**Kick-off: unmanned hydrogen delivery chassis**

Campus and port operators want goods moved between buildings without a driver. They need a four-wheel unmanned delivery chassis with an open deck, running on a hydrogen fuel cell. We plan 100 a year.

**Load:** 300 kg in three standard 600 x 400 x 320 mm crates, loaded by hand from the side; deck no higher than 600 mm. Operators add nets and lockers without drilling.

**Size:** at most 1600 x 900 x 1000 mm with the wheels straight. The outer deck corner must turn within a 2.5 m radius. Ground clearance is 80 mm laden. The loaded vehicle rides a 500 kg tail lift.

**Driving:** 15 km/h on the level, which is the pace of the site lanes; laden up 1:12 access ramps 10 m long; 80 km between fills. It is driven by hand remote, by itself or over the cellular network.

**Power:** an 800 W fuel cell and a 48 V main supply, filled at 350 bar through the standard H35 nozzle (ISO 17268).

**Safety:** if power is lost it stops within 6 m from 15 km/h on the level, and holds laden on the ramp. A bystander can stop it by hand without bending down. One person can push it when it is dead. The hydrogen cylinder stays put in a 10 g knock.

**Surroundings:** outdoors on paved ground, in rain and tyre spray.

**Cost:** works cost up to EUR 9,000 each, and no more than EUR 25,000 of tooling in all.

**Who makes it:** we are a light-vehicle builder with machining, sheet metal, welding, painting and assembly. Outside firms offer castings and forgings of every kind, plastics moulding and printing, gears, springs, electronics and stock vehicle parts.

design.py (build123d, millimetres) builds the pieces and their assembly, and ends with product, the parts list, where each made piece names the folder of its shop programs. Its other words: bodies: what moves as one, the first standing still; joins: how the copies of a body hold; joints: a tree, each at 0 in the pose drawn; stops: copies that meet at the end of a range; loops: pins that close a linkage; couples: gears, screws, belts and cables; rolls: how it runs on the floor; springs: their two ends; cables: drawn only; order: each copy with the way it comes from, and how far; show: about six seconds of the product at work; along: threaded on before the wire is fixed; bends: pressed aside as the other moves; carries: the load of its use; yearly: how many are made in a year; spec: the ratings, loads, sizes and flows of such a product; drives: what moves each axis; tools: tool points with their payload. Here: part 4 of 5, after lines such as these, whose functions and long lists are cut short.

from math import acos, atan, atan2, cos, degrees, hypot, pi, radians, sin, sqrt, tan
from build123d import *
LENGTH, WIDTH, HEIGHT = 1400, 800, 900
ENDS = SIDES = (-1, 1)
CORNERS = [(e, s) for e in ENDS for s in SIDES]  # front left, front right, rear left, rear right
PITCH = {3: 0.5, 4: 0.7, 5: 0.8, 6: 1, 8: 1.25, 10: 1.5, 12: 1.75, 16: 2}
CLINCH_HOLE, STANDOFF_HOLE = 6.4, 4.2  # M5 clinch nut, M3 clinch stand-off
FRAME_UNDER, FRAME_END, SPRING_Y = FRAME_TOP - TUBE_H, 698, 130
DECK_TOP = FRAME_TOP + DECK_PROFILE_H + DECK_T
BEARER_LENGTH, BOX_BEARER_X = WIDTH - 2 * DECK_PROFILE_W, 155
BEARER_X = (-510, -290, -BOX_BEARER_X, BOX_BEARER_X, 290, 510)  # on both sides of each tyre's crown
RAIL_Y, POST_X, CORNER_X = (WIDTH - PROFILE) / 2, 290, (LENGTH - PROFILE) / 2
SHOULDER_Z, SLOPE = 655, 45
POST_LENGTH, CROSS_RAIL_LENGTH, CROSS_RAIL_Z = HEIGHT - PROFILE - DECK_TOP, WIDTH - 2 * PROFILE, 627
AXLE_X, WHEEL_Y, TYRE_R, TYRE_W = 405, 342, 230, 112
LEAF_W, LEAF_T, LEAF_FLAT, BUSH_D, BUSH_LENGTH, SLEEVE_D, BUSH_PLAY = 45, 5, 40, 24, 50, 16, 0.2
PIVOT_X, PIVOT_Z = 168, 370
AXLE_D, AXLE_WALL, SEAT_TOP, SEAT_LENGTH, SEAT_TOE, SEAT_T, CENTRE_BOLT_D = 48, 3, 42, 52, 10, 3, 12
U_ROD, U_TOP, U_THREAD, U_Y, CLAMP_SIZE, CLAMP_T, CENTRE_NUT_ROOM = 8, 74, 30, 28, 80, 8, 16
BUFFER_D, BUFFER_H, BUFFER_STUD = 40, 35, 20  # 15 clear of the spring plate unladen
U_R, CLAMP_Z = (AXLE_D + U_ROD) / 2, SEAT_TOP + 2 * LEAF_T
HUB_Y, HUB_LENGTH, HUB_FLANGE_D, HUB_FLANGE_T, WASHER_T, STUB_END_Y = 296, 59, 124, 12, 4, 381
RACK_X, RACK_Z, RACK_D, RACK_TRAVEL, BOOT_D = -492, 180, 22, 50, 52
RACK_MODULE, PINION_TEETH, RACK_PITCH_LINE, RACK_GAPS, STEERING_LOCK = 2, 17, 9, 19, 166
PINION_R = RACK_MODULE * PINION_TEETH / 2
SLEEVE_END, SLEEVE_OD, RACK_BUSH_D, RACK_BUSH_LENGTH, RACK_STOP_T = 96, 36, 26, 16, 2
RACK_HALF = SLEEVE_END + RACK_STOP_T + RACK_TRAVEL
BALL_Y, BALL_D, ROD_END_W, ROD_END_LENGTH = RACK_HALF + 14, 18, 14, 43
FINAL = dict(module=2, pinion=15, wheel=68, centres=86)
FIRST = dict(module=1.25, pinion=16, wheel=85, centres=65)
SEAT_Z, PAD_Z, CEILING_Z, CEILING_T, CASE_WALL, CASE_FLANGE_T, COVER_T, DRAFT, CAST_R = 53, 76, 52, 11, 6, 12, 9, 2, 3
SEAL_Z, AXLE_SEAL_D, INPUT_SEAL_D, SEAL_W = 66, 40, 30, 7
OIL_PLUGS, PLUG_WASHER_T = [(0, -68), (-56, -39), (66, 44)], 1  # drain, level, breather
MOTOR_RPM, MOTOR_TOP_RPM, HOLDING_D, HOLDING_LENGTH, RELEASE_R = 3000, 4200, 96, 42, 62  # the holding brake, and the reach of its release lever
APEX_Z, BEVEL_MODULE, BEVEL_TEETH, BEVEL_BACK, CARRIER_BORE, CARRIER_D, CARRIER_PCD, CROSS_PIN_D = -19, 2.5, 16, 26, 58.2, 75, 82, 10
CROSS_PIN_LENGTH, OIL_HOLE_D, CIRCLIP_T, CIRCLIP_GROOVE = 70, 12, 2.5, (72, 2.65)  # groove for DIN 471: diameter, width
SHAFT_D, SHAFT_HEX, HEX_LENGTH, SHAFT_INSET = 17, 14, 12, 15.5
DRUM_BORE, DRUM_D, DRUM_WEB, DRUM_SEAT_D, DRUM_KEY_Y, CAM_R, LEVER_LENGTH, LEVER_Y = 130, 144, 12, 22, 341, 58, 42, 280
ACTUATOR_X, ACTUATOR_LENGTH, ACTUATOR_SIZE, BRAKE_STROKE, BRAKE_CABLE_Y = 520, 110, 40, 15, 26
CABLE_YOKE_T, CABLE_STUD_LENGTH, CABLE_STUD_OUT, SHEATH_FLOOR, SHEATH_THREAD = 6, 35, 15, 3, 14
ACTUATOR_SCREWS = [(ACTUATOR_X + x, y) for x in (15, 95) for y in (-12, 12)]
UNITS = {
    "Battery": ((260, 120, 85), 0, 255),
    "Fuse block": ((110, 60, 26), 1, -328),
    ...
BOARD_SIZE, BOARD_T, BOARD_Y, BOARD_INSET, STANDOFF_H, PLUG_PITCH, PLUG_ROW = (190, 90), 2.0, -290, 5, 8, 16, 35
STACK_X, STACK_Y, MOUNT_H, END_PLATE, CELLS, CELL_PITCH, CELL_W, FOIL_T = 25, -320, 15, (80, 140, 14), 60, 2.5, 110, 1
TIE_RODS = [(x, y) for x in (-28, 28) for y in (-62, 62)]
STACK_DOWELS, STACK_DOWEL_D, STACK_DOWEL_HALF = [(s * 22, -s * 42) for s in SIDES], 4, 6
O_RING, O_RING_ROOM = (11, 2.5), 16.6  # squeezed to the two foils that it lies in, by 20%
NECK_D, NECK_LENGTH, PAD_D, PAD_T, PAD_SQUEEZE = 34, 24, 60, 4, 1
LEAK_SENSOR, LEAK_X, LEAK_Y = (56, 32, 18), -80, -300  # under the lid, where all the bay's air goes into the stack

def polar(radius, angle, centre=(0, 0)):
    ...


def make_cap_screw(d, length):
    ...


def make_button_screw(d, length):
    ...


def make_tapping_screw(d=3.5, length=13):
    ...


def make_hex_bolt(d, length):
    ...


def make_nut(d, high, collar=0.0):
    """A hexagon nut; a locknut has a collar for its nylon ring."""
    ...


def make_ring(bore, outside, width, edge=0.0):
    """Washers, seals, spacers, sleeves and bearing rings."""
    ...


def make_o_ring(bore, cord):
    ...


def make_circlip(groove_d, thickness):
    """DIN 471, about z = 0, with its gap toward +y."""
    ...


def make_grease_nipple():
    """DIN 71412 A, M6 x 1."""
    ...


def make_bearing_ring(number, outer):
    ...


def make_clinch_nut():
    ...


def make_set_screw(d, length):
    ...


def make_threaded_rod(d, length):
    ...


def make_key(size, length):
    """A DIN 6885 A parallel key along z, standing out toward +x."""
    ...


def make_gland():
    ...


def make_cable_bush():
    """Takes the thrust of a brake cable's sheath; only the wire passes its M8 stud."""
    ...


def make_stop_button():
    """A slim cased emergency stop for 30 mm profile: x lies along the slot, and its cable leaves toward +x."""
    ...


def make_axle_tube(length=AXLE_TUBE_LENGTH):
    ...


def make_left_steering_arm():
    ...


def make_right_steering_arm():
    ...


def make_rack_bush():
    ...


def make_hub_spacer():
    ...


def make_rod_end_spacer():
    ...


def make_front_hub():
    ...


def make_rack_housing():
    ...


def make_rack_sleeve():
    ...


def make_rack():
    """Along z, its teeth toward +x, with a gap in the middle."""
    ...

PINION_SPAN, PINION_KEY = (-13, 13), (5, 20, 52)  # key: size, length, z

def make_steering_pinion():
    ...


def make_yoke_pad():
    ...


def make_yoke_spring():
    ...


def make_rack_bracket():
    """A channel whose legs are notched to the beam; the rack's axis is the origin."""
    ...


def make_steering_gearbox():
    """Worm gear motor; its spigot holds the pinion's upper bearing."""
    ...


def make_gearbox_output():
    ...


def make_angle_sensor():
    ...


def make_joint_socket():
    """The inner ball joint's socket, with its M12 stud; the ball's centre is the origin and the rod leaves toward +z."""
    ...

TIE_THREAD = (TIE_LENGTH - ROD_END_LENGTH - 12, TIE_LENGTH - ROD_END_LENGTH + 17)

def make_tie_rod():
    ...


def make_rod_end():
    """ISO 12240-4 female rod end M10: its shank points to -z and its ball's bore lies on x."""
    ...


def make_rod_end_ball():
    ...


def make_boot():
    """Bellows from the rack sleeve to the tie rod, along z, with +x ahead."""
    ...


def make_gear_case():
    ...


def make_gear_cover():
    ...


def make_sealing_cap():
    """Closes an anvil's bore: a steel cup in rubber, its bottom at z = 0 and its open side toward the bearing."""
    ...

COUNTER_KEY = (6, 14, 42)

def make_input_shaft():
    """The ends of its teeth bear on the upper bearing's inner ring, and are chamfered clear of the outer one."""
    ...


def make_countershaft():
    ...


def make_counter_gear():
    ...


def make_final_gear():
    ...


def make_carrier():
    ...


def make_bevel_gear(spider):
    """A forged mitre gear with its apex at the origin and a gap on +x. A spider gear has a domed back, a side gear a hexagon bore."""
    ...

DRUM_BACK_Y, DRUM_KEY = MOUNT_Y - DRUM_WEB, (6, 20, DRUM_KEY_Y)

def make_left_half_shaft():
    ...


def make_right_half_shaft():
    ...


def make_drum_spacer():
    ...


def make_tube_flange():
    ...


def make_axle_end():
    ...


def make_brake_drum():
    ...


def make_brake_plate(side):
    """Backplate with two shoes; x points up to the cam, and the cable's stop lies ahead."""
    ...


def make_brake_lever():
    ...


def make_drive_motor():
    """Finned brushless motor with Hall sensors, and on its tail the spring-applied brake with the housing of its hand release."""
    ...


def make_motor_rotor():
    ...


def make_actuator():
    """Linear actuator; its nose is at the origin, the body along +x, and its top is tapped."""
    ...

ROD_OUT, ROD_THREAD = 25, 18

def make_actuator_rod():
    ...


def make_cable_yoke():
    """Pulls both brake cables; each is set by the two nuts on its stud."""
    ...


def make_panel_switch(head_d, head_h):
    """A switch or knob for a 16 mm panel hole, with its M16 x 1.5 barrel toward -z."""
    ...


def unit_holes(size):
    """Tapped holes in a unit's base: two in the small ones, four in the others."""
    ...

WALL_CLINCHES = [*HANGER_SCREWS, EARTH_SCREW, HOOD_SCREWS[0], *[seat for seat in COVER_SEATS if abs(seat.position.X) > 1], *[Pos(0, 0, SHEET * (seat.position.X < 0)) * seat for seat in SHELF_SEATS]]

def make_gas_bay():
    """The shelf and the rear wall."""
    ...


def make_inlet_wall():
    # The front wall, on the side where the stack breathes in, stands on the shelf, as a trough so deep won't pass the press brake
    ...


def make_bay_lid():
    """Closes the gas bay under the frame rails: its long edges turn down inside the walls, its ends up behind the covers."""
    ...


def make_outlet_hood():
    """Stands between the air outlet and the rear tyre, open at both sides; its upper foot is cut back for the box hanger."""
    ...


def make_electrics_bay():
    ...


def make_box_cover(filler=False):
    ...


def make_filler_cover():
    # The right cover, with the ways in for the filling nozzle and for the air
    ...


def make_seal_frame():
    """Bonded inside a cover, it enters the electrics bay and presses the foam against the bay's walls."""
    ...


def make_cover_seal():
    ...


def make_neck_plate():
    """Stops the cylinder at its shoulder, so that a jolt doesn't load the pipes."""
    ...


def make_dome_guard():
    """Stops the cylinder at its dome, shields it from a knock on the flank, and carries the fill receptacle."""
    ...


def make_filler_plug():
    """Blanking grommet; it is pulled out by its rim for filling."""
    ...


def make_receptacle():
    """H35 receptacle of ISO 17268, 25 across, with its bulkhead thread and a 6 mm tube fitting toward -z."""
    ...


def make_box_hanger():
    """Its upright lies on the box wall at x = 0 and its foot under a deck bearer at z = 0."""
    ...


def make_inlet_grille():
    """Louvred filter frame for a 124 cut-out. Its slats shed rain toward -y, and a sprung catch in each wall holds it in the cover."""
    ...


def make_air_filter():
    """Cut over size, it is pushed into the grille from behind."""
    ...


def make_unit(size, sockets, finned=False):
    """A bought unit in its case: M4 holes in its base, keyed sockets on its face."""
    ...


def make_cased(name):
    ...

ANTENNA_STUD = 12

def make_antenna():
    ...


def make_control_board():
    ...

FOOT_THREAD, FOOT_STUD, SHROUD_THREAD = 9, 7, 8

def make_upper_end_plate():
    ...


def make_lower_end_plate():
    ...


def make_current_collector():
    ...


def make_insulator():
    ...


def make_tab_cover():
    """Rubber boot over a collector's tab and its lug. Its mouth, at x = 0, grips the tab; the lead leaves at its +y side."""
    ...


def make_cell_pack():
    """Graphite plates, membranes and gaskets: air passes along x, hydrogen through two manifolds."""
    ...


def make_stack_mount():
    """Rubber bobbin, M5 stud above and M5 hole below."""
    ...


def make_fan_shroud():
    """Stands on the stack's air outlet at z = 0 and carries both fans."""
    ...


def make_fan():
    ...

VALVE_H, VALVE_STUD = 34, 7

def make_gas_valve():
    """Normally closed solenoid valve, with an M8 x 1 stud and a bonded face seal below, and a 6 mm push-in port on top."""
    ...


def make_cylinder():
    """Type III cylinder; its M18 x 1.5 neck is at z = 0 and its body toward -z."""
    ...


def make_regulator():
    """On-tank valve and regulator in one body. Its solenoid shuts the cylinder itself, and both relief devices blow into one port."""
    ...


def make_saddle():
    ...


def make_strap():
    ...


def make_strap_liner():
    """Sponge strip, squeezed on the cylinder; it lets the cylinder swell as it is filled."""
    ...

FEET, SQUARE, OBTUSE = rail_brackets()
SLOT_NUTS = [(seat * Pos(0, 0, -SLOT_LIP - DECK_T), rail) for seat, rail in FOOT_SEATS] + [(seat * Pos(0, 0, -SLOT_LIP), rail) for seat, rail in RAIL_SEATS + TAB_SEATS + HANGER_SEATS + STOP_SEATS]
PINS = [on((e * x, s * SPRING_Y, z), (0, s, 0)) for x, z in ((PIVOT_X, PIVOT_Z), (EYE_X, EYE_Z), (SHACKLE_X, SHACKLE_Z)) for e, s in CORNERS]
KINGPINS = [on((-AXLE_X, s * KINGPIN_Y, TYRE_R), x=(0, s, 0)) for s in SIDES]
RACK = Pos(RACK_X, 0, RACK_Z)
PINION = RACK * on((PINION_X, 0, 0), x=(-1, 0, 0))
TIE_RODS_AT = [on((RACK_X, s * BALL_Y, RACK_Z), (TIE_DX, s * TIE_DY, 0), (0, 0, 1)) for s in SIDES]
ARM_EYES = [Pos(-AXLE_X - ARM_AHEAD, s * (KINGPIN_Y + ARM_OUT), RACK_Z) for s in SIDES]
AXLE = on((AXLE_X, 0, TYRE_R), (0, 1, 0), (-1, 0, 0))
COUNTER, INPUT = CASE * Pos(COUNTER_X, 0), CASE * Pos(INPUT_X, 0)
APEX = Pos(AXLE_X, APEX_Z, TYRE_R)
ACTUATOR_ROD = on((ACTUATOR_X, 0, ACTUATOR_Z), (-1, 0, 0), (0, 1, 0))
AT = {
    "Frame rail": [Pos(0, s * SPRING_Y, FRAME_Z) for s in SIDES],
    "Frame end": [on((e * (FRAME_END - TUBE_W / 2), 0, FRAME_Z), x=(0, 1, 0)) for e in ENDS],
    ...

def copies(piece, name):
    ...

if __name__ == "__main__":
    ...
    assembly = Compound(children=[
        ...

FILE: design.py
        *copies(make_left_steering_arm(), "Left steering arm"),  # Left steering arm
        *copies(make_right_steering_arm(), "Right steering arm"),  # Right steering arm
        *copies(make_cap_screw(10, 25), "Arm screw"),  # Arm screw
        *copies(make_grease_nipple(), "Grease nipple"),  # Grease nipple
        *copies(make_front_hub(), "Front hub"),  # Front hub
        *copies(make_bearing_ring(6204, False), "Front bearing inner"),  # Front bearing inner
        *copies(make_bearing_ring(6204, True), "Front bearing outer"),  # Front bearing outer
        *copies(make_hub_spacer(), "Hub spacer"),  # Hub spacer
        *copies(make_rack_bracket(), "Rack bracket"),  # Rack bracket
        *copies(make_rack_housing(), "Rack housing"),  # Rack housing
        *copies(make_cap_screw(8, 16), "Rack screw"),  # Rack screw
        *copies(make_rack_sleeve(), "Rack sleeve"),  # Rack sleeve
        *copies(make_rack_bush(), "Rack bush"),  # Rack bush
        *copies(make_rack(), "Rack"),  # Rack
        *copies(make_steering_pinion(), "Steering pinion"),  # Steering pinion
        *copies(make_key(*PINION_KEY[:2]), "Pinion key"),  # Pinion key
        *copies(make_bearing_ring(6002, False), "Lower pinion bearing inner"),  # Lower pinion bearing inner
        *copies(make_bearing_ring(6002, True), "Lower pinion bearing outer"),  # Lower pinion bearing outer
        *copies(make_bearing_ring(6004, False), "Upper pinion bearing inner"),  # Upper pinion bearing inner
        *copies(make_bearing_ring(6004, True), "Upper pinion bearing outer"),  # Upper pinion bearing outer
        *copies(make_ring(0, 6, 3, 0.2), "Sensor magnet"),  # Sensor magnet
        *copies(make_angle_sensor(), "Angle sensor"),  # Angle sensor
        *copies(make_cap_screw(4, 10), "Sensor screw"),  # Sensor screw
        *copies(make_yoke_pad(), "Yoke pad"),  # Yoke pad
        *copies(make_yoke_spring(), "Yoke spring"),  # Yoke spring
        *copies(make_set_screw(16, 10), "Yoke plug"),  # Yoke plug
        *copies(make_steering_gearbox(), "Steering motor"),  # Steering motor
        *copies(make_gearbox_output(), "Steering motor output"),  # Steering motor output
        *copies(make_cap_screw(6, 65), "Steering motor screw"),  # Steering motor screw
        *copies(make_joint_socket(), "Joint socket"),  # Joint socket
        *copies(make_tie_rod(), "Tie rod"),  # Tie rod
        *copies(make_nut(10, 5), "Jam nut"),  # Jam nut
        *copies(make_rod_end(), "Rod end"),  # Rod end
        *copies(make_rod_end_ball(), "Rod end ball"),  # Rod end ball
        *copies(make_rod_end_spacer(), "Rod end spacer"),  # Rod end spacer
        *copies(make_hex_bolt(10, 50), "Rod end bolt"),  # Rod end bolt
        *copies(make_nut(10, 8.4, 3), "Rod end nut"),  # Rod end nut
        *copies(make_boot(), "Boot"),  # Boot
        *copies(make_ring(SLEEVE_OD + 3.7, SLEEVE_OD + 5.2, 6), "Boot clamp"),  # Boot clamp
        *copies(make_ring(14.7, 16.2, 6), "Boot clip"),  # Boot clip
        *copies(make_gear_case(), "Gear case"),  # Gear case
        *copies(make_gear_cover(), "Gear cover"),  # Gear cover
        *copies(make_cap_screw(6, 16), "Case screw"),  # Case screw
        *copies(make_ring(0, 6, 16, 0.6), "Case dowel"),  # Case dowel

        *copies(make_ring(8.2, 12, PLUG_WASHER_T), "Sealing washer"),  # Sealing washer
        *copies(make_cap_screw(8, 8), "Oil plug"),  # Oil plug
        *copies(make_hex_bolt(8, 8), "Breather"),  # Breather
        *copies(make_input_shaft(), "Input shaft"),  # Input shaft
        *copies(make_countershaft(), "Countershaft"),  # Countershaft
        *copies(make_counter_gear(), "Counter gear"),  # Counter gear
        *copies(make_key(*COUNTER_KEY[:2]), "Counter key"),  # Counter key
        *copies(make_bearing_ring(6003, False), "Gear bearing inner"),  # Gear bearing inner
        *copies(make_bearing_ring(6003, True), "Gear bearing outer"),  # Gear bearing outer
        *copies(make_final_gear(), "Final gear"),  # Final gear
        *copies(make_carrier(), "Carrier"),  # Carrier
        *copies(make_cap_screw(6, 20), "Carrier screw"),  # Carrier screw
        *copies(make_bearing_ring(6005, False), "Carrier bearing inner"),  # Carrier bearing inner
        *copies(make_bearing_ring(6005, True), "Carrier bearing outer"),  # Carrier bearing outer
        *copies(make_ring(0, CROSS_PIN_D, CROSS_PIN_LENGTH, 1), "Cross pin"),  # Cross pin
        *copies(make_circlip(CIRCLIP_GROOVE[0], CIRCLIP_T), "Circlip"),  # Circlip
        *copies(make_bevel_gear(False), "Side gear"),  # Side gear
        *copies(make_bevel_gear(True), "Spider gear"),  # Spider gear
        *copies(make_ring(SHAFT_D, AXLE_SEAL_D + 0.3, SEAL_W, 0.4), "Axle seal"),  # Axle seal
        *copies(make_ring(SHAFT_D, INPUT_SEAL_D + 0.3, SEAL_W, 0.4), "Input seal"),  # Input seal
        *copies(make_sealing_cap(), "Sealing cap"),  # Sealing cap
        *copies(make_drive_motor(), "Drive motor"),  # Drive motor
        *copies(make_motor_rotor(), "Motor rotor"),  # Motor rotor
        *copies(make_cap_screw(6, 110), "Motor screw"),  # Motor screw
        *copies(make_tube_flange(), "Tube flange"),  # Tube flange
        *copies(make_cap_screw(8, 20), "Tube screw"),  # Tube screw
        *copies(make_axle_tube(), "Axle tube"),  # Axle tube
        *copies(make_axle_end(), "Axle end"),  # Axle end
        *copies(make_left_half_shaft(), "Left half shaft"),  # Left half shaft
        *copies(make_right_half_shaft(), "Right half shaft"),  # Right half shaft
        *copies(make_bearing_ring(6205, False), "Rear bearing inner"),  # Rear bearing inner
        *copies(make_bearing_ring(6205, True), "Rear bearing outer"),  # Rear bearing outer
        *copies(make_drum_spacer(), "Drum spacer"),  # Drum spacer
        *copies(make_key(*DRUM_KEY[:2]), "Drum key"),  # Drum key
        *copies(make_brake_drum(), "Brake drum"),  # Brake drum
        *copies(make_brake_plate(-1), "Left brake"),  # Left brake
        *copies(make_brake_plate(1), "Right brake"),  # Right brake
        *copies(make_brake_lever(), "Left brake lever"),  # Left brake lever
        *copies(make_brake_lever(), "Right brake lever"),  # Right brake lever
        *copies(make_cap_screw(6, 12), "Brake screw"),  # Brake screw
        *copies(make_actuator(), "Brake actuator"),  # Brake actuator
        *copies(make_actuator_rod(), "Actuator rod"),  # Actuator rod
        *copies(make_button_screw(5, 10), "Actuator screw"),  # Actuator screw
        *copies(make_cable_yoke(), "Cable yoke"),  # Cable yoke
        *copies(make_nut(8, 6.8, 2.4), "Cable yoke nut"),  # Cable yoke nut
        *copies(make_threaded_rod(6, CABLE_STUD_LENGTH), "Cable stud"),  # Cable stud
        *copies(make_nut(6, 5.2, 1.8), "Cable stud nut"),  # Cable stud nut
        *copies(make_cable_bush(), "Cable bush"),  # Cable bush
        *copies(make_nut(8, 6.8, 2.4), "Cable bush nut"),  # Cable bush nut
        *copies(make_stop_button(), "Stop button"),  # Stop button
        *copies(make_button_screw(6, 12), "Stop button screw"),  # Stop button screw
        *copies(make_panel_switch(28, 24), "Release knob"),  # Release knob
        *copies(make_panel_switch(18, 20), "Key switch"),  # Key switch
        *copies(make_nut(16, 8), "Panel nut"),  # Panel nut
        *copies(make_gas_bay(), "Gas bay"),  # Gas bay
        *copies(make_inlet_wall(), "Inlet wall"),  # Inlet wall
        *copies(make_bay_lid(), "Bay lid"),  # Bay lid
        *copies(make_outlet_hood(), "Outlet hood"),  # Outlet hood
        *copies(make_electrics_bay(), "Electrics bay"),  # Electrics bay
        *copies(make_box_cover(), "Box cover"),  # Box cover
        *copies(make_filler_cover(), "Filler cover"),  # Filler cover
        *copies(make_seal_frame(), "Seal frame"),  # Seal frame
        *copies(make_cover_seal(), "Cover seal"),  # Cover seal
        *copies(make_neck_plate(), "Neck plate"),  # Neck plate
        *copies(make_dome_guard(), "Dome guard"),  # Dome guard
        *copies(make_ring(NECK_D + 1, PAD_D, PAD_T), "Neck pad"),  # Neck pad
        *copies(make_ring(0, PAD_D, PAD_T), "Dome pad"),  # Dome pad
        *copies(make_button_screw(5, 10), "Plate screw"),  # Plate screw
        *copies(make_receptacle(), "Fill receptacle"),  # Fill receptacle
        *copies(make_nut(16, 8), "Receptacle nut"),  # Receptacle nut
        *copies(make_filler_plug(), "Filler plug"),  # Filler plug
        *copies(make_box_hanger(), "Box hanger"),  # Box hanger
        *copies(make_clinch_nut(), "Clinch nut"),  # Clinch nut
        *copies(make_button_screw(5, 8), "Box screw"),  # Box screw
        *copies(make_button_screw(5, 10), "Lid screw"),  # Lid screw
        *copies(make_gland(), "Cable gland"),  # Cable gland
        *copies(make_antenna(), "Antenna"),  # Antenna
        *copies(make_nut(12, 6), "Antenna nut"),  # Antenna nut
        *copies(make_inlet_grille(), "Inlet grille"),  # Inlet grille
        *copies(make_air_filter(), "Air filter"),  # Air filter
        *copies(make_cased("Battery"), "Battery"),  # Battery
        *copies(make_cased("Fuse block"), "Fuse block"),  # Fuse block
        *copies(make_cased("Stack relay"), "Stack relay"),  # Stack relay
        *copies(make_cased("Contactor"), "Contactor"),  # Contactor
        *copies(make_cased("Drive controller"), "Drive controller"),  # Drive controller
        *copies(make_cased("Boost converter"), "Boost converter"),  # Boost converter
        *copies(make_cased("Computer"), "Computer"),  # Computer
        *copies(make_cased("Steering controller"), "Steering controller"),  # Steering controller
        *copies(make_cased("Low-voltage converter"), "Low-voltage converter"),  # Low-voltage converter
        *copies(make_cased("Radio receiver"), "Radio receiver"),  # Radio receiver
        *copies(make_unit(LEAK_SENSOR, [0]), "Leak sensor"),  # Leak sensor
        *copies(make_button_screw(4, 8), "Unit screw"),  # Unit screw
        *copies(make_ring(3, STANDOFF_HOLE, STANDOFF_H), "Stand-off"),  # Stand-off
        *copies(make_control_board(), "Control board"),  # Control board
        *copies(make_button_screw(3, 6), "Board screw"),  # Board screw
        *copies(make_stack_mount(), "Stack mount"),  # Stack mount
        *copies(make_button_screw(5, 8), "Mount screw"),  # Mount screw
        *copies(make_lower_end_plate(), "Lower end plate"),  # Lower end plate
        *copies(make_upper_end_plate(), "Upper end plate"),  # Upper end plate
        *copies(make_insulator(), "Insulator"),  # Insulator
        *copies(make_current_collector(), "Current collector"),  # Current collector
        *copies(make_tab_cover(), "Tab cover"),  # Tab cover
        *copies(make_o_ring(*O_RING), "Port seal"),  # Port seal
        *copies(make_cell_pack(), "Cell pack"),  # Cell pack
        *copies(make_ring(0, STACK_DOWEL_D + 0.04, 2 * STACK_DOWEL_HALF, 0.4), "Stack dowel"),  # Stack dowel
        *copies(make_threaded_rod(5, 190), "Stack rod"),  # Stack rod
        *copies(make_nut(5, 4.7, 1.5), "Stack nut"),  # Stack nut
        *copies(make_gas_valve(), "Gas valve"),  # Gas valve
        *copies(make_fan_shroud(), "Fan shroud"),  # Fan shroud
        *copies(make_cap_screw(4, 12), "Shroud screw"),  # Shroud screw
        *copies(make_fan(), "Fan"),  # Fan
        *copies(make_tapping_screw(), "Fan screw"),  # Fan screw
        *copies(make_cylinder(), "Hydrogen cylinder"),  # Hydrogen cylinder
        *copies(make_regulator(), "Regulator"),  # Regulator
        *copies(make_saddle(), "Saddle"),  # Saddle
        *copies(make_strap(), "Strap"),  # Strap
        *copies(make_strap_liner(), "Strap liner"),  # Strap liner
        *copies(make_cap_screw(6, 14), "Saddle screw"),  # Saddle screw
    ])


# ---------------------------------------------------------------- the product

# S355 sheet is the cold-forming grade S355MC, 42CrMo4 is bought quenched and tempered, and A356 is heat-treated to T6
S235, S355, C45, CRMO, GEAR_STEEL = "mild steel S235", "structural steel S355", "steel C45", "alloy steel 42CrMo4", "case-hardening steel 16MnCr5"
AL_PROFILE, AL_SHEET, AL_BAR, AL_CAST = "aluminium 6063-T6", "aluminium 5052-H32", "aluminium 6061-T6", "aluminium A356"
BRONZE, ACETAL = "phosphor bronze", "acetal (POM)"
FRAME_BLACK, GLOSS_BLACK, SATIN_BLACK, ANODISED = "black paint", "#141518 gloss paint", "#222328 paint", "#2b2f36"
YELLOW_ZINC, RUBBER, PLASTIC = "#c9a545 zinc steel", "black rubber", "black plastic"
BUSH = "bonded spring bush 10 x 24 x 50"
DRIVE_MOTOR = f"brushless motor 48 V 500 W {MOTOR_RPM} rpm, {MOTOR_TOP_RPM} with its field weakened, with Hall sensors and spring-applied brake 12 V 25 W 8 N m with cable release and its switch"
STEERING_MOTOR = "worm gear motor 48 V 200 W 1500 rpm, 30:1, hollow shaft 14, with a sealed hexagon socket 6 in its tail for turning it by hand"
ACTUATOR = "self-locking linear actuator 12 V 5 A 1000 N, 25 mm/s, stroke 15, IP66, with driver, CAN and a sealed hexagon socket 6 for winding it by hand"
AXIAL_JOINT, ROD_END, DRUM_BRAKE = "axial ball joint M12 with tie rod M10", "female rod end M10", "drum brake 130 with shoes, return springs and cam lever"


def thread(d, start, end, male=False, pitch=None):
    return {"male": male, "d": d, "pitch": pitch or PITCH[d], "from": start, "to": end}


def base_threads(size):
    return [thread(4, (x, y, 0), (x, y, 9)) for x, y in unit_holes(size)]


def made(folder, material, finish, threads=None, inside=None):
    return {key: value for key, value in dict(folder=folder, material=material, finish=finish, threads=threads, inside=inside).items() if value}


def bought(name, grams=None, material=None, finish=None, threads=None, flexible=False):
    return {key: value for key, value in dict(bought=name, grams=grams, material=material, finish=finish, threads=threads, flexible=flexible).items() if value}


BARREL = [thread(16, (0, 0, 0), (0, 0, -14), True, 1.5)]
pieces = {
    "Frame rail": made("frame_rail", S235, FRAME_BLACK),
    "Frame end": made("frame_end", S235, FRAME_BLACK),
    "Cross member": made("cross_member", S235, FRAME_BLACK),
    "Bump pedestal": made("bump_pedestal", S235, FRAME_BLACK),
    "Deck tab": made("deck_tab", S235, FRAME_BLACK),
    "Hanger plate": made("hanger_plate", S235, FRAME_BLACK),
    "Eye plate": made("eye_plate", S235, FRAME_BLACK),
    "Eye tube": made("eye_tube", S235, FRAME_BLACK),
    "Actuator bracket": made("actuator_bracket", S235, FRAME_BLACK),
    "Cable tie": bought("cable tie 4.8 x 250", 2, "PA6", PLASTIC),
    "Deck side": made("deck_side", AL_PROFILE, ANODISED),
    "Deck bearer": made("deck_bearer", AL_PROFILE, ANODISED),
    "Bearer screw": bought("ISO7380 M5x40", finish="blackened steel"),
    "Deck sheet": made("deck_sheet", AL_SHEET, GLOSS_BLACK),
    "Deck screw": bought("ISO4762 M6x10"),
    "Top rail": made("top_rail", AL_PROFILE, ANODISED),
    "Sloping rail": made("sloping_rail", AL_PROFILE, ANODISED),
    "Corner post": made("corner_post", AL_PROFILE, ANODISED),
    "Tall post": made("tall_post", AL_PROFILE, ANODISED),
    "Cross rail": made("cross_rail", AL_PROFILE, ANODISED),
    "Corner bracket": bought("die-cast corner bracket for 30 x 30 profile, with locating tabs", 33, "aluminium A380", FRAME_BLACK),
    "Obtuse bracket": bought("die-cast 135 degree bracket for 30 x 30 profile, with locating tabs", 58, "aluminium A380", FRAME_BLACK),
    "Foot screw": bought("ISO7380 M6x14", finish="zinc steel"),
    "Bracket screw": bought("ISO7380 M6x12", finish="zinc steel"),
    "Slot nut": bought("T-slot nut M6 for slot 8, with sprung ball", 7, "steel", "zinc steel", [thread(6, (0, 0, 1.8), (0, 0, -4.5))]),
    "Leaf spring": bought("leaf spring, two leaves 45 x 5, 510 between eyes, 90 N/mm", 1900, "spring steel", FRAME_BLACK),
    "Spring bush": bought(BUSH, 40, "steel", "blackened steel"),
    "Bush sleeve": bought(BUSH, 45, "steel", "zinc steel"),
    "Shackle plate": made("shackle_plate", S355, YELLOW_ZINC),
    "Spring bolt": bought("ISO4017 M10x75", finish=YELLOW_ZINC),
    "Spring nut": bought("ISO7040 M10"),
    "Spring seat": made("spring_seat", S235, FRAME_BLACK),
    "U-bolt": made("u_bolt", "bolt steel 23MnB4", "zinc steel", [thread(U_ROD, (e * U_R, 0, U_TOP), (e * U_R, 0, U_TOP - U_THREAD), True) for e in ENDS]),
    "Spring plate": made("spring_plate", S355, "zinc steel"),
    "U-bolt nut": bought("ISO7040 M8"),
    "Bump stop": bought("rubber buffer 40 x 35 with M8 stud", 60, "rubber NR", RUBBER, [thread(8, (0, 0, 0), (0, 0, -BUFFER_STUD), True)]),
    "Bump stop nut": bought("ISO7040 M8"),
    "Rim": made("rim", AL_CAST, "aluminium", inside="black paint"),
    "Tyre": bought("tubeless road tyre 4.00-10", 3300, "rubber NR", "#34353a rubber"),
    "Centre cap": made("centre_cap", AL_BAR, "chrome"),
    "Tyre valve": bought("snap-in tyre valve TR412", 8, "rubber EPDM", RUBBER),
    "Wheel bolt": bought("serrated flange bolt M10 x 25, grade 10.9", 30, "steel", "chrome", [thread(10, (0, 0, 0), (0, 0, -25), True)]),
    "Hub washer": made("hub_washer", C45, "blackened steel"),
    "Hub nut": bought("ISO7040 M16"),
    "Front beam": made("front_beam", S355, FRAME_BLACK),
    "Kingpin fork": made("kingpin_fork", S355, FRAME_BLACK),
    "Knuckle": made("knuckle", CRMO, "zinc steel"),
    "Kingpin bush": made("kingpin_bush", BRONZE, "bronze"),
    "Kingpin": made("kingpin", CRMO, "steel"),
    "Kingpin nut": bought("ISO7040 M12"),
    "Left steering arm": made("left_steering_arm", CRMO, "zinc steel"),
    "Right steering arm": made("right_steering_arm", CRMO, "zinc steel"),
    "Arm screw": bought("ISO4762 M10x25"),
    "Grease nipple": bought("grease nipple DIN 71412 A M6", 3, "steel", "zinc steel", [thread(6, (0, 0, 0), (0, 0, -6), True)]),
    "Front hub": made("front_hub", "ductile iron", FRAME_BLACK),
    "Front bearing inner": bought("BEARING 6204"),
    "Front bearing outer": bought("BEARING 6204"),
    "Hub spacer": made("hub_spacer", C45, "blackened steel"),
    "Rack bracket": made("rack_bracket", S235, FRAME_BLACK),
    "Rack housing": made("rack_housing", AL_BAR, "dark grey"),
    "Rack screw": bought("ISO4762 M8x16"),
    "Rack sleeve": made("rack_sleeve", AL_BAR, "aluminium"),
    "Rack bush": made("rack_bush", BRONZE, "bronze"),
    "Rack": made("rack", C45, "steel"),
    "Steering pinion": made("steering_pinion", GEAR_STEEL, "steel"),
    "Pinion key": bought("parallel key DIN 6885 A 5 x 5 x 20", 4, "steel", "steel"),
    "Lower pinion bearing inner": bought("BEARING 6002"),
    "Lower pinion bearing outer": bought("BEARING 6002"),
    "Upper pinion bearing inner": bought("BEARING 6004"),
    "Upper pinion bearing outer": bought("BEARING 6004"),
    "Sensor magnet": bought("MAGNET 6x3"),
    "Angle sensor": bought("magnetic absolute angle sensor 5 V, IP67", 30, "PBT-GF30", PLASTIC),
    "Sensor screw": bought("ISO4762 M4x10"),
    "Yoke pad": made("yoke_pad", ACETAL, "white plastic"),
    "Yoke spring": made("yoke_spring", "spring steel", "steel"),
    "Yoke plug": bought("ISO4026 M16x10"),
    "Steering motor": bought(STEERING_MOTOR, 1800, "aluminium", FRAME_BLACK),
    "Steering motor output": bought(STEERING_MOTOR, 120, "steel", "steel"),
    "Steering motor screw": bought("ISO4762 M6x65"),
    "Joint socket": bought(AXIAL_JOINT, 85, "steel", "steel", [thread(12, (0, 0, RACK_HALF - BALL_Y), (0, 0, RACK_HALF - BALL_Y - 14), True)]),
    "Tie rod": bought(AXIAL_JOINT, 85, "steel", "zinc steel", [thread(10, (0, 0, TIE_THREAD[0]), (0, 0, TIE_THREAD[1]), True)]),
    "Jam nut": bought("ISO4035 M10"),
    "Rod end": bought(ROD_END, 60, "steel", "zinc steel", [thread(10, (0, 0, -ROD_END_LENGTH), (0, 0, -23))]),
    "Rod end ball": bought(ROD_END, 16, "steel", "steel"),
    "Rod end spacer": made("rod_end_spacer", C45, "zinc steel"),
    "Rod end bolt": bought("ISO4017 M10x50"),
    "Rod end nut": bought("ISO7040 M10"),
    "Boot": bought("steering rack bellows 36 / 10 x 108", 45, "rubber CR", RUBBER),
    "Boot clamp": bought("ear clamp 40", 5, "stainless steel 304", "stainless steel"),
    "Boot clip": bought("ear clamp 15", 2, "stainless steel 304", "stainless steel"),
    "Gear case": made("gear_case", AL_CAST, FRAME_BLACK),
    "Gear cover": made("gear_cover", AL_CAST, FRAME_BLACK),
    "Case screw": bought("ISO4762 M6x16"),
    "Case dowel": bought("ISO2338 6x16"),
    "Sealing washer": bought("sealing washer DIN 7603 A 8 x 12 x 1", 0.5, "copper", "copper"),
    "Oil plug": bought("ISO4762 M8x8"),
    "Breather": bought("gearbox breather plug M8", 8, "brass", "brass", [thread(8, (0, 0, 0), (0, 0, -8), True)]),
    "Input shaft": made("input_shaft", GEAR_STEEL, "steel"),
    "Countershaft": made("countershaft", GEAR_STEEL, "steel"),
    "Counter gear": made("counter_gear", GEAR_STEEL, "steel"),
    "Counter key": bought("parallel key DIN 6885 A 6 x 6 x 14", 4, "steel", "steel"),
    "Gear bearing inner": bought("BEARING 6003"),
    "Gear bearing outer": bought("BEARING 6003"),
    "Final gear": made("final_gear", GEAR_STEEL, "steel"),
    "Carrier": made("carrier", "ductile iron", "cast iron"),
    "Carrier screw": bought("ISO4762 M6x20"),
    "Carrier bearing inner": bought("BEARING 6005"),
    "Carrier bearing outer": bought("BEARING 6005"),
    "Cross pin": bought("ISO2338 10x70"),
    "Circlip": bought("circlip DIN 471 75 x 2.5", 25, "spring steel", "blackened steel", flexible=True),
    "Side gear": bought("forged differential side gear, module 2.5, 16 teeth, hexagon 14", 60, "steel", "steel"),
    "Spider gear": bought("forged differential spider gear, module 2.5, 16 teeth, bore 10", 70, "steel", "steel"),
    "Axle seal": bought("shaft seal 17 x 40 x 7 NBR", 14, "rubber NBR", RUBBER),
    "Input seal": bought("shaft seal 17 x 30 x 7 NBR", 8, "rubber NBR", RUBBER),
    "Sealing cap": bought("gearbox sealing cap 28 x 7 NBR", 7, "rubber NBR", RUBBER),
    "Drive motor": bought(DRIVE_MOTOR, 4000, "aluminium", FRAME_BLACK),
    "Motor rotor": bought(DRIVE_MOTOR, 1000, "steel", "steel"),
    "Motor screw": bought("ISO4762 M6x110"),
    "Tube flange": made("tube_flange", S355, FRAME_BLACK),
    "Tube screw": bought("ISO4762 M8x20"),
    "Axle tube": made("axle_tube", S355, FRAME_BLACK),
    "Axle end": made("axle_end", S355, FRAME_BLACK),
    "Left half shaft": made("left_half_shaft", CRMO, "steel"),
    "Right half shaft": made("right_half_shaft", CRMO, "steel"),
    "Rear bearing inner": bought("BEARING 6205"),
    "Rear bearing outer": bought("BEARING 6205"),
    "Drum spacer": made("drum_spacer", C45, "blackened steel"),
    "Drum key": bought("parallel key DIN 6885 A 6 x 6 x 20", 5, "steel", "steel"),
    "Brake drum": made("brake_drum", "cast iron", FRAME_BLACK),
    "Left brake": bought("left " + DRUM_BRAKE, 650, "steel", FRAME_BLACK),
    "Right brake": bought("right " + DRUM_BRAKE, 650, "steel", FRAME_BLACK),
    "Left brake lever": bought("left " + DRUM_BRAKE, 70, "steel", YELLOW_ZINC),
    "Right brake lever": bought("right " + DRUM_BRAKE, 70, "steel", YELLOW_ZINC),
    "Brake screw": bought("ISO4762 M6x12"),
    "Brake actuator": bought(ACTUATOR, 520, "aluminium", "aluminium", [thread(5, (x - ACTUATOR_X, y, ACTUATOR_SIZE / 2), (x - ACTUATOR_X, y, ACTUATOR_SIZE / 2 - 9)) for x, y in ACTUATOR_SCREWS]),
    "Actuator rod": bought(ACTUATOR, 90, "stainless steel 304", "stainless steel", [thread(8, (0, 0, ROD_OUT), (0, 0, ROD_OUT + ROD_THREAD), True)]),
    "Actuator screw": bought("ISO7380 M5x10"),
    "Cable yoke": made("cable_yoke", S355, "zinc steel"),
    "Cable yoke nut": bought("ISO7040 M8"),
    "Cable stud": bought("swaged end M6 x 35 of a 2 mm brake cable", 7, "steel", "zinc steel", [thread(6, (0, 0, 0), (0, 0, -CABLE_STUD_LENGTH), True)]),
    "Cable stud nut": bought("ISO7040 M6"),
    "Cable bush": bought("M8 bulkhead stop for a 5 mm brake cable sheath", 15, "steel", "zinc steel", [thread(8, (0, 0, 0), (0, 0, -SHEATH_THREAD), True)]),
    "Cable bush nut": bought("ISO7040 M8"),
    "Stop button": bought("cased emergency stop switch for 30 mm profile, normally closed, 24 V 6 A, IP65", 70, "PA6", "red plastic"),
    "Stop button screw": bought("ISO7380 M6x12", finish="zinc steel"),
    "Release knob": bought("latching pull knob for a 5 mm control cable, 16 mm", 50, "PA6", PLASTIC, BARREL),
    "Key switch": bought("key switch, 16 mm, 60 V 3 A, IP65", 35, "zinc", "chrome", BARREL),
    "Panel nut": bought("ISO4035 M16x1.5"),
    "Gas bay": made("gas_bay", AL_SHEET, SATIN_BLACK),
    "Inlet wall": made("inlet_wall", AL_SHEET, SATIN_BLACK),
    "Bay lid": made("bay_lid", AL_SHEET, SATIN_BLACK),
    "Outlet hood": made("outlet_hood", AL_SHEET, SATIN_BLACK),
    "Electrics bay": made("electrics_bay", AL_SHEET, SATIN_BLACK),
    "Box cover": made("box_cover", AL_SHEET, SATIN_BLACK),
    "Filler cover": made("filler_cover", AL_SHEET, SATIN_BLACK),
    "Seal frame": made("seal_frame", AL_SHEET, "aluminium"),
    "Cover seal": bought("self-adhesive EPDM sponge strip 6 x 4", 2, "foam", "dark grey foam"),
    "Neck plate": made("neck_plate", S355, "zinc steel"),
    "Dome guard": made("dome_guard", S355, "zinc steel"),
    "Neck pad": bought("self-adhesive rubber washer 35 x 60 x 4", 9, "rubber EPDM", RUBBER),
    "Dome pad": bought("self-adhesive rubber disc 60 x 4", 13, "rubber EPDM", RUBBER),
    "Plate screw": bought("ISO7380 M5x10", finish="zinc steel"),
    "Fill receptacle": bought("hydrogen fill receptacle H35 with check valve, filter and dust cap", 160, "stainless steel 316", "stainless steel", BARREL),
    "Receptacle nut": bought("ISO4035 M16x1.5"),
    "Filler plug": bought("blanking grommet for a 75 hole in 2 mm sheet", 18, "rubber EPDM", RUBBER),
    "Box hanger": made("box_hanger", S235, SATIN_BLACK),
    "Clinch nut": bought("CLINCH M5"),
    "Box screw": bought("ISO7380 M5x8", finish="zinc steel"),
    "Lid screw": bought("ISO7380 M5x10", finish="zinc steel"),
    "Cable gland": bought("GLAND M16"),
    "Antenna": bought("cellular and 2.4 GHz puck antenna with M12 stud", 45, "ABS", PLASTIC, [thread(12, (0, 0, 0), (0, 0, -ANTENNA_STUD), True, 1.5)]),
    "Antenna nut": bought("ISO4035 M12x1.5"),
    "Inlet grille": bought("snap-in louvred grille 150 x 150 for a 124 cut-out, IP54 with its mat", 90, "ABS", PLASTIC),
    "Air filter": made("air_filter", "foam", "dark grey foam"),
    "Battery": bought("lithium battery 48 V 15 Ah, 60 A, with protection board, thermistor and CAN", 4600, "ABS", "blue plastic", base_threads(UNITS["Battery"][0])),
    "Fuse block": bought("fuse and distribution block 58 V: fuses 60 A, 25 A and 7.5 A, and 40 A and 15 A on a switched bus", 220, "PA6", PLASTIC, base_threads(UNITS["Fuse block"][0])),
    "Stack relay": bought("sealed two-pole relay 80 V 40 A with a 30 A fuse, coil 12 V 3 W", 110, "PBT-GF30", PLASTIC, base_threads(UNITS["Stack relay"][0])),
    "Contactor": bought("sealed contactor 48 V 80 A, coil 12 V 4 W", 240, "PBT-GF30", PLASTIC, base_threads(UNITS["Contactor"][0])),
    "Drive controller": bought("brushless motor controller 48 V 35 A with CAN", 650, "aluminium", "aluminium", base_threads(UNITS["Drive controller"][0])),
    "Boost converter": bought("fuel-cell converter 30-60 V to 54.6 V, 800 W, with CAN for enable, current set-point and the stack's volts and amps", 700, "aluminium", "aluminium", base_threads(UNITS["Boost converter"][0])),
    "Computer": bought("vehicle computer 12 V 15 W with 5G modem and IMU", 420, "aluminium", "dark grey paint", base_threads(UNITS["Computer"][0])),
    "Steering controller": bought("servo controller 48 V 12 A with CAN", 280, "aluminium", "aluminium", base_threads(UNITS["Steering controller"][0])),
    "Low-voltage converter": bought("converter 48 V to 12 V 20 A with enable input", 300, "aluminium", "aluminium", base_threads(UNITS["Low-voltage converter"][0])),
    "Radio receiver": bought("remote-control receiver 2.4 GHz 5 V", 20, "ABS", PLASTIC, base_threads(UNITS["Radio receiver"][0])),
    "Leak sensor": bought("hydrogen leak sensor 5 V", 40, "PBT-GF30", PLASTIC, base_threads(LEAK_SENSOR)),
    "Unit screw": bought("ISO7380 M4x8", finish="blackened steel"),
    "Stand-off": bought("STANDOFF M3x8"),
    "Control board": made("control_board", "FR4", "green"),
    "Board screw": bought("ISO7380 M3x6"),
    "Stack mount": bought("rubber-metal bobbin 15 x 15, M5", 10, "rubber NR", RUBBER, [thread(5, (0, 0, 0), (0, 0, 7)), thread(5, (0, 0, MOUNT_H), (0, 0, MOUNT_H + FOOT_STUD), True)]),
    "Mount screw": bought("ISO7380 M5x8"),
    "Lower end plate": made("lower_end_plate", AL_BAR, "#27558c", [thread(5, (x, y, 0), (x, y, END_PLATE[2])) for x, y in TIE_RODS]),
    "Upper end plate": made("upper_end_plate", AL_BAR, "#b02a35"),
    "Insulator": made("insulator", "PET", "white plastic"),
    "Current collector": made("current_collector", "copper", "gold"),
    "Tab cover": bought("insulating terminal boot for a 20 mm tab", 4, "rubber EPDM", RUBBER),
    "Port seal": bought("ORING 11x2.5", material="rubber EPDM"),
    "Cell pack": bought("open-cathode PEM fuel-cell pack, 60 cells, 36 V 800 W, with thermistor", 1700, "graphite", "dark grey paint"),
    "Stack dowel": bought("insulating dowel pin 4 x 12", 0.3, "phenolic laminate", "brown plastic"),
    "Stack rod": bought("ROD M5x190"),
    "Stack nut": bought("ISO7040 M5"),
    "Gas valve": bought("hydrogen solenoid valve 12 V 2 W, normally closed, M8 x 1 with bonded face seal", 70, "stainless steel 316", "stainless steel", [thread(8, (0, 0, 0), (0, 0, -VALVE_STUD), True, 1)]),
    "Fan shroud": made("fan_shroud", "PA12", PLASTIC),
    "Shroud screw": bought("ISO4762 M4x12"),
    "Fan": bought("fan 80 x 25, 12 V 6 W", 90, "PBT-GF30", PLASTIC),
    "Fan screw": bought("TAPPING 3.5x13"),
    "Hydrogen cylinder": bought("type III hydrogen cylinder 9 L 350 bar, neck M18 x 1.5", 5000, "carbon fibre", "#3a3d42 paint", [thread(18, (0, 0, 0), (0, 0, -24), pitch=1.5)]),
    "Regulator": bought(
        "on-tank valve with normally closed solenoid 12 V 10 W, excess-flow valve, regulator 350 to 0.5 bar, 1 bar relief valve, thermal relief device, fill port and 5 V pressure sensor",
        650, "aluminium", "aluminium", [thread(18, (0, 0, 0), (0, 0, -18), True, 1.5)]),
    "Saddle": made("saddle", ACETAL, PLASTIC),
    "Strap": made("strap", "stainless steel 304", "stainless steel"),
    "Strap liner": bought("self-adhesive EPDM sponge strip 20 x 4", 6, "foam", "dark grey foam"),
    "Saddle screw": bought("ISO4762 M6x14"),
}

FRONT_CORNERS, REAR_CORNERS, HANDS = (1, 2), (3, 4), ("left", "right")
CORNER_NAMES = [f"{end} {hand}" for end in ("front", "rear") for hand in HANDS]


def every(*names):
    return [f"{name}-{k}" for name in names for k in range(1, len(AT[name]) + 1)]


def nth(name, *numbers):
    return [f"{name}-{k}" for k in numbers]


def share(k, parts, *names):
    """The k-th of so many equal parts of each piece's copies."""
    return [copy for name in names for copy in every(name)[(k - 1) * len(AT[name]) // parts : k * len(AT[name]) // parts]]


def place_of(copy):
    name, _, number = copy.rpartition("-")
    return AT[name][int(number) - 1]


def way_of(place, local=(0, 0, 1)):
    return tuple(round(v, 5) + 0.0 for v in (place * Pos(*local)).position - place.position)


def put(names, way=None, travel=0, **more):
    return {"put": names, **({"from": way, "travel": travel} if way else {}), **more}


def fit(names, travel, local=(0, 0, 1)):
    """Steps that bring each copy in along one of its own axes."""
    ways = {}
    for name in names:
        ways.setdefault(way_of(place_of(name), local), []).append(name)
    return [put(group, way, travel) for way, group in ways.items()]


def reach_in(names, travel=45):
    """Screws inside a frame come in sideways, then along their axes."""
    paths = {}
    for name in names:
        place = place_of(name)
        paths.setdefault((tuple(travel * v for v in way_of(place)), tuple(60 * abs(v) for v in way_of(place, (0, 1, 0)))), []).append(name)
    return [{"put": group, "path": path} for path, group in paths.items()]


def unit(name, steps, way, travel, **more):
    """A group that is built aside, and the step that brings it in."""
    return [{"group": name, "steps": steps}, put(["@" + name], way, travel, **more)]


def paired(first, second, how):
    return [[a, b, how] for a, b in zip(first, second)]


def bearing(name, *numbers):
    return [f"{name} {part}-{k}" for k in numbers for part in ("inner", "outer")]


WHEEL = ("Rim", "Tyre", "Centre cap", "Tyre valve", "Wheel bolt")
CLAMP = ("Leaf spring", "Spring seat", "U-bolt", "Spring plate", "U-bolt nut")
bodies = {
    "frame": every("Frame rail"),
    "front axle": share(1, 2, *CLAMP) + nth("Spring bush", *FRONT_CORNERS) + every(
        "Front beam", "Kingpin fork", "Kingpin", "Kingpin nut", "Rack bracket", "Rack housing", "Rack screw", "Rack sleeve", "Rack bush", "Lower pinion bearing outer", "Upper pinion bearing outer",
        "Angle sensor", "Sensor screw", "Yoke pad", "Yoke spring", "Yoke plug", "Steering motor", "Steering motor screw", "Boot", "Boot clamp"),
    "rear axle": share(2, 2, *CLAMP) + nth("Spring bush", *REAR_CORNERS) + every(
        "Gear case", "Gear cover", "Case screw", "Case dowel", "Sealing washer", "Oil plug", "Breather", "Gear bearing outer", "Carrier bearing outer", "Axle seal", "Input seal", "Sealing cap", "Drive motor", "Motor screw",
        "Tube flange", "Tube screw", "Axle tube", "Axle end", "Rear bearing outer", "Left brake", "Right brake", "Brake screw"),
    "pinion": every("Steering pinion", "Pinion key", "Lower pinion bearing inner", "Upper pinion bearing inner", "Sensor magnet", "Steering motor output"),
    "rack": every("Rack", "Joint socket"),
    "carrier": every("Carrier", "Final gear", "Carrier screw", "Cross pin", "Circlip", "Carrier bearing inner"),
    "countershaft": every("Countershaft", "Counter gear", "Counter key") + nth("Gear bearing inner", 1, 3),
    "rotor": every("Input shaft", "Motor rotor") + nth("Gear bearing inner", 2, 4),
    "brake rod": every("Actuator rod", "Cable yoke", "Cable yoke nut", "Cable stud", "Cable stud nut"),
}
joints = [
    {"name": f"{end} suspension", "type": "hinge", "on": "frame", "moves": f"{end} axle", "at": (e * PIVOT_X, 0, PIVOT_Z), "axis": (0, -e, 0), "range": (-3, 7), "holds_by": "load"}
    for e, end in zip(ENDS, ("front", "rear"))
]
joints += [
    {"name": "steering", "type": "hinge", "on": "front axle", "moves": "pinion", "at": PINION.position, "axis": (0, 0, 1), "range": (-STEERING_LOCK, STEERING_LOCK)},
    {"name": "rack", "type": "slide", "on": "front axle", "moves": "rack", "at": RACK.position, "axis": (0, 1, 0), "range": (-RACK_TRAVEL, RACK_TRAVEL)},
    {"name": "drive", "type": "hinge", "on": "rear axle", "moves": "carrier", "at": AXLE.position, "axis": (0, -1, 0)},
    {"name": "countershaft", "type": "hinge", "on": "rear axle", "moves": "countershaft", "at": COUNTER.position, "axis": (0, -1, 0)},
    {"name": "rotor", "type": "hinge", "on": "rear axle", "moves": "rotor", "at": INPUT.position, "axis": (0, -1, 0)},
    {"name": "brake", "type": "slide", "on": "frame", "moves": "brake rod", "at": ACTUATOR_ROD.position, "axis": (1, 0, 0), "range": (0, BRAKE_STROKE)},
]
couples = [
    {"follows": "rack", "drive": "steering", "ratio": -radians(PINION_R), "between": ["Rack-1", "Steering pinion-1"]},
    {"follows": "countershaft", "drive": "drive", "ratio": -FINAL["wheel"] / FINAL["pinion"], "between": ["Countershaft-1", "Final gear-1"]},
    {"follows": "rotor", "drive": "countershaft", "ratio": -FIRST["wheel"] / FIRST["pinion"], "between": ["Input shaft-1", "Counter gear-1"]},
    *[{"follows": f"spider {k}", "drive": "differential", "ratio": -1, "between": [f"Spider gear-{k}", "Side gear-1"]} for k in (1, 2)],
    {"follows": "rear right wheel", "drive": "spider 1", "ratio": 1, "between": ["Side gear-2", "Spider gear-1"]},
]
loops, springs = [], []
for k, (corner, (e, s)) in enumerate(zip(CORNER_NAMES, CORNERS), 1):
    axle = corner.split()[0] + " axle"
    bodies[f"{corner} shackle"] = share(k, 4, "Shackle plate") + [copy for name in ("Bush sleeve", "Spring bolt", "Spring nut") for copy in nth(name, 4 + k, 8 + k)]
    bodies[f"{corner} spring eye"] = nth("Spring bush", 4 + k)
    joints += [
        {"name": f"{corner} shackle", "type": "hinge", "on": "frame", "moves": f"{corner} shackle", "at": PINS[7 + k].position, "axis": (0, -e, 0), "range": (-15, 40)},
        {"name": f"{corner} spring", "type": "hinge", "on": axle, "moves": f"{corner} spring eye", "at": (e * (AXLE_X + LEAF_FLAT), s * SPRING_Y, TYRE_R + SEAT_TOP + LEAF_T), "axis": (0, e, 0), "range": (-8, 16), "flexes": f"Leaf spring-{k}"},
    ]
    loops.append({"between": [f"{corner} spring eye", f"{corner} shackle"], "at": PINS[3 + k].position, "axis": (0, 1, 0)})
for k, (hand, s) in enumerate(zip(HANDS, SIDES), 1):
    bodies[f"{hand} knuckle"] = share(k, 2, "Knuckle", "Arm screw", "Grease nipple", "Hub spacer", "Rod end ball", "Rod end spacer", "Rod end bolt", "Rod end nut") + every(f"{hand.title()} steering arm")
    bodies[f"{hand} knuckle"] += nth("Kingpin bush", k, k + 2) + nth("Front bearing inner", k, k + 2) + share(k, 4, "Hub washer", "Hub nut")
    bodies[f"{hand} tie rod"] = share(k, 2, "Tie rod", "Jam nut", "Rod end", "Boot clip")
    bodies[f"front {hand} wheel"] = share(k, 4, *WHEEL) + nth("Front hub", k) + nth("Front bearing outer", k, k + 2)
    bodies[f"rear {hand} wheel"] = share(k + 2, 4, *WHEEL, "Hub washer", "Hub nut") + every(f"{hand.title()} half shaft") + share(k, 2, "Side gear", "Rear bearing inner", "Drum spacer", "Drum key", "Brake drum")
    bodies[f"spider {k}"] = nth("Spider gear", k)
    bodies[f"{hand} brake lever"] = every(f"{hand.title()} brake lever")
    joints += [
        {"name": f"{hand} kingpin", "type": "hinge", "on": "front axle", "moves": f"{hand} knuckle", "at": KINGPINS[k - 1].position, "axis": (0, 0, -s), "range": (-29, 34)},
        # Both ends of a tie rod are ball joints, which only have to swing in the level plane
        {"name": f"{hand} tie rod", "type": "hinge", "on": "rack", "moves": f"{hand} tie rod", "at": TIE_RODS_AT[k - 1].position, "axis": (0, 0, 1), "range": (-16, 16)},
        {"name": f"front {hand} wheel", "type": "hinge", "on": f"{hand} knuckle", "moves": f"front {hand} wheel", "at": (-AXLE_X, s * (HUB_Y + HUB_LENGTH / 2), TYRE_R), "axis": (0, -1, 0)},
        {"name": "differential" if k == 1 else "rear right wheel", "type": "hinge", "on": "carrier", "moves": f"rear {hand} wheel", "at": (AXLE_X, s * SEAT_Z, TYRE_R), "axis": (0, -1, 0)},
        {"name": f"spider {k}", "type": "hinge", "on": "carrier", "moves": f"spider {k}", "at": (APEX * Pos(s * 22, 0, 0)).position, "axis": (s, 0, 0)},
        {"name": f"{hand} brake lever", "type": "hinge", "on": "rear axle", "moves": f"{hand} brake lever", "at": place_of(f"{hand.title()} brake lever-1").position, "axis": (0, -1, 0), "range": (0, 21)},
    ]
    loops.append({"between": [f"{hand} tie rod", f"{hand} knuckle"], "at": ARM_EYES[k - 1].position, "axis": (0, 0, 1)})
    couples.append({"follows": f"{hand} brake lever", "drive": "brake", "ratio": degrees(1 / LEVER_LENGTH), "cable": True})
    springs.append({"copy": f"Boot-{k}", "from": ["front axle", place_of(f"Boot-{k}").position], "to": [f"{hand} tie rod", place_of(f"Boot clip-{k}").position]})

RAIL_AT_CORNER = nth("Frame rail", 1, 2, 1, 2)
LID_NUTS = every("Clinch nut")[len(WALL_CLINCHES) :]
FRONT_NUTS, REAR_NUTS = ([nut for nut in every("Clinch nut")[: len(WALL_CLINCHES)] if place_of(nut).position.X * e > 0] for e in ENDS)
twice = lambda names: [name for name in names for _ in SIDES]
# Screws in tapped holes, the yoke plug and the tie rods' studs go in with threadlocker, and the gear case's split face and the box's seams take liquid sealant
joins = [
    # MIG fillet welds
    *[[a, b, "weld"] for a in every("Frame rail") for b in every("Frame end", "Cross member")],
    *paired(every("Bump pedestal"), RAIL_AT_CORNER, "weld"),
    *paired(every("Deck tab"), every("Frame rail") * len(BEARER_X), "weld"),
    *paired(every("Hanger plate"), twice(RAIL_AT_CORNER), "weld"),
    *paired(every("Eye plate"), twice(twice(every("Frame end"))), "weld"),
    *paired(every("Eye plate"), twice(every("Eye tube")), "weld"),
    *paired(every("Actuator bracket") * 2, ["Cross member-3", "Frame end-2"], "weld"),
    *[["Front beam-1", copy, "weld"] for copy in every("Kingpin fork", "Rack bracket") + nth("Spring seat", *FRONT_CORNERS)],
    *paired(every("Axle tube") * 3, every("Tube flange", "Axle end") + nth("Spring seat", *REAR_CORNERS), "weld"),
    # bushes, bearings, seals and pins
    *paired(every("Spring bush"), every("Leaf spring") * 2 + every("Eye tube"), "press"),
    *paired(every("Kingpin bush"), every("Knuckle") * 2, "press"),

    *paired(every("Front bearing outer"), every("Front hub") * 2, "press"),
    *paired(every("Rack sleeve"), every("Rack housing") * 2, "press"),
    *paired(every("Rack bush"), every("Rack sleeve"), "press"),
    *paired(every("Lower pinion bearing inner", "Upper pinion bearing inner"), every("Steering pinion") * 2, "press"),
    *paired(every("Lower pinion bearing outer", "Upper pinion bearing outer"), every("Rack housing") * 2, "press"),
    *paired(every("Gear bearing inner"), every("Countershaft", "Input shaft") * 2, "press"),
    *paired(every("Gear bearing outer"), twice(every("Gear cover", "Gear case")), "press"),
    *paired(every("Carrier bearing inner"), every("Carrier", "Final gear"), "press"),
    *paired(every("Carrier bearing outer", "Axle seal", "Input seal"), every("Gear cover", "Gear case") * 2 + every("Gear case"), "press"),
    *paired(every("Sealing cap"), every("Gear cover") * 2, "press"),
    *paired(every("Rear bearing inner", "Rear bearing outer"), every("Left half shaft", "Right half shaft", "Axle end"), "press"),
    *paired(every("Case dowel"), every("Gear case") * 2, "press"),
    ["Counter gear-1", "Countershaft-1", "press"],
    ["Circlip-1", "Carrier-1", "snap"],
    *paired(every("Cable tie"), RAIL_AT_CORNER + nth("Frame rail", 1, 1), "tie"),
    ["Sensor magnet-1", "Steering pinion-1", "glue"],
    *paired(every("Boot"), every("Rack sleeve"), "press"),
    *paired(every("Boot clamp"), every("Boot"), "crimp"),
    # A tyre is levered over the flange, and air seats its beads; a valve is pulled into its hole
    *paired(every("Tyre", "Tyre valve"), every("Rim") * 2, "press"),
    # box
    *[[nut, sheet, "press"] for nuts, sheet in ((FRONT_NUTS, "Inlet wall-1"), (REAR_NUTS, "Gas bay-1"), (LID_NUTS, "Bay lid-1")) for nut in nuts],
    *[[post, "Electrics bay-1", "press"] for post in every("Stand-off")],
    ["Inlet grille-1", "Filler cover-1", "snap"],
    *paired(every("Air filter", "Filler plug", "Tab cover"), every("Inlet grille", "Filler cover", "Current collector"), "press"),
    *paired(every("Neck pad", "Dome pad"), every("Neck plate", "Dome guard"), "glue"),
    *paired(every("Seal frame", "Cover seal"), every("Box cover", "Filler cover", "Seal frame"), "glue"),
    *paired(every("Strap liner"), every("Strap"), "glue"),
    *paired(every("Strap liner"), every("Hydrogen cylinder") * 2, "clamp"),
    *paired(every("Stack dowel"), twice(every("Lower end plate", "Upper end plate")), "press"),
]

X, Y, Z, AHEAD, DOWNWARD = (1, 0, 0), (0, 1, 0), (0, 0, 1), (-1, 0, 0), (0, 0, -1)


def nuts_into(rail, travel):
    """Slot nuts slide in from the profile's first end."""
    return put([f"Slot nut-{k}" for k, (_, name) in enumerate(SLOT_NUTS, 1) if name == rail], way_of(place_of(rail), (-1, 0, 0)), travel)


def loaded(rail, length, way, travel):
    return unit(rail.lower(), [put([rail]), nuts_into(rail, length)], way, travel)


def frame_steps():
    steps = [put(["Frame end-1"]), put(every("Frame rail"), X, 60), put(["Frame end-2"], X, 60), put(every("Cross member"), Z, 60), put(every("Actuator bracket"), DOWNWARD, 70)]
    steps += [put(every("Bump pedestal", "Hanger plate"), DOWNWARD, 60), *fit(every("Deck tab"), 40, Y)]
    for k in range(1, 5):
        steps += unit(f"shackle eye {k}", [put(nth("Eye tube", k)), put(nth("Eye plate", 2 * k - 1), (0, -1, 0), 20), put(nth("Eye plate", 2 * k), Y, 20)], DOWNWARD, 60)
    steps += fit(every("Bump stop"), 25) + fit(every("Bump stop nut"), 20) + [step for k in range(9, 13) for step in fit([f"Spring bush-{k}", f"Bush sleeve-{k}"], 55)]
    steps += fit(every("Antenna"), 15) + fit(every("Antenna nut"), 12)
    steps += [put(every("Brake actuator", "Actuator rod"), DOWNWARD, 70), *fit(every("Actuator screw"), 15)]
    yoke = [put(every("Cable yoke")), *fit(every("Cable stud"), 25), *fit(every("Cable stud nut"), 18)]
    steps += unit("cable yoke", yoke, AHEAD, 20) + fit(every("Cable yoke nut"), 14) + [put(every("Cable tie"), in_place="tied")]
    return steps + fit(every("Cable bush"), 16) + fit(every("Cable bush nut"), 12) + fit(every("Release knob", "Key switch"), 40) + fit(every("Panel nut")[-2:], 32)


def deck_steps():
    steps = [put(["Deck side-1"]), nuts_into("Deck side-1", LENGTH)]
    steps += [step for bearer in every("Deck bearer") for step in loaded(bearer, BEARER_LENGTH, Y, 30)] + loaded("Deck side-2", LENGTH, Y, 30)
    return steps + fit(every("Bearer screw"), 45) + [put(every("Deck sheet"), Z, 30), *fit(every("Cable gland")[-2:], 12), *fit(every("Panel nut")[-4:-2], 10)]


def bracket_copies(test):
    """The brackets, and their screws in the rails, that pass the test of their place."""
    brackets = [copy for copy in every("Corner bracket", "Obtuse bracket") if test(place_of(copy).position)]
    owners = every("Corner bracket")[: len(FEET)] + twice(every("Corner bracket")[len(FEET) :] + every("Obtuse bracket"))
    return brackets, [screw for screw, owner in zip(every("Bracket screw"), owners) if owner in brackets]


def under_cross_rail(point):
    return abs(point.Y) < RAIL_Y - 1 and point.Z > DECK_TOP + 1


def side_rail_steps(k, s):
    corners, top = (k, k + 2), f"Top rail-{k}"
    steps = [put([top]), nuts_into(top, LENGTH)]
    for corner, e in zip(corners, ENDS):
        steps += loaded(f"Tall post-{corner}", POST_LENGTH, DOWNWARD, 30) + loaded(f"Sloping rail-{corner}", POST_LENGTH, (e, 0, 0), 40) + loaded(f"Corner post-{corner}", POST_LENGTH, DOWNWARD, 30)
    brackets, screws = bracket_copies(lambda p: p.Y * s > 0 and not under_cross_rail(p))
    for name, angle in (("Corner bracket", 90), ("Obtuse bracket", 180 - SLOPE)):
        x, z = polar(1, angle / 2)
        steps += fit([copy for copy in brackets if copy in every(name)], 12, (x, 0, z))
    return steps + reach_in(screws)


def railing_steps():
    """Two sides and two cross rails, screwed together before they are set on the deck."""
    steps, post_screws = unit("left side rail", side_rail_steps(1, -1), None, 0), []
    for k, e in enumerate(ENDS, 1):
        brackets, screws = bracket_copies(lambda p: p.X * e > 0 and under_cross_rail(p))
        steps += unit(f"cross rail {k}", [put([f"Cross rail-{k}"]), nuts_into(f"Cross rail-{k}", WIDTH), put(brackets, DOWNWARD, 20), *fit(screws[::2], 14)], Y, 60)
        post_screws += screws[1::2]
    return steps + unit("right side rail", side_rail_steps(2, 1), Y, 60) + reach_in(post_screws) + fit(every("Stop button"), 20) + fit(every("Stop button screw"), 14)


def stack_steps():
    layers = [["Insulator-1"], ["Current collector-1"], nth("Port seal", 1, 2), ["Cell pack-1"], ["Current collector-2"], ["Insulator-2"], nth("Port seal", 3, 4)]
    steps = [put(every("Lower end plate")), put(every("Stack rod") + nth("Stack dowel", 1, 2), Z, 20), *[put(layer, Z, 200) for layer in layers]]
    steps += unit("upper plate", [put(every("Upper end plate")), put(nth("Stack dowel", 3, 4), DOWNWARD, 10)], Z, 40) + fit(every("Stack nut", "Gas valve"), 15) + [put(every("Tab cover"), AHEAD, 25)]
    steps += [put(every("Stack mount"), DOWNWARD, 10), *fit(every("Fan shroud"), 20), *fit(every("Shroud screw"), 12)]
    return steps + fit(nth("Fan", 1), 20) + fit(nth("Fan", 2), 20) + fit(every("Fan screw"), 30)


def on_wall(e, *names):
    return [copy for copy in every(*names) if place_of(copy).position.X * e > 0]
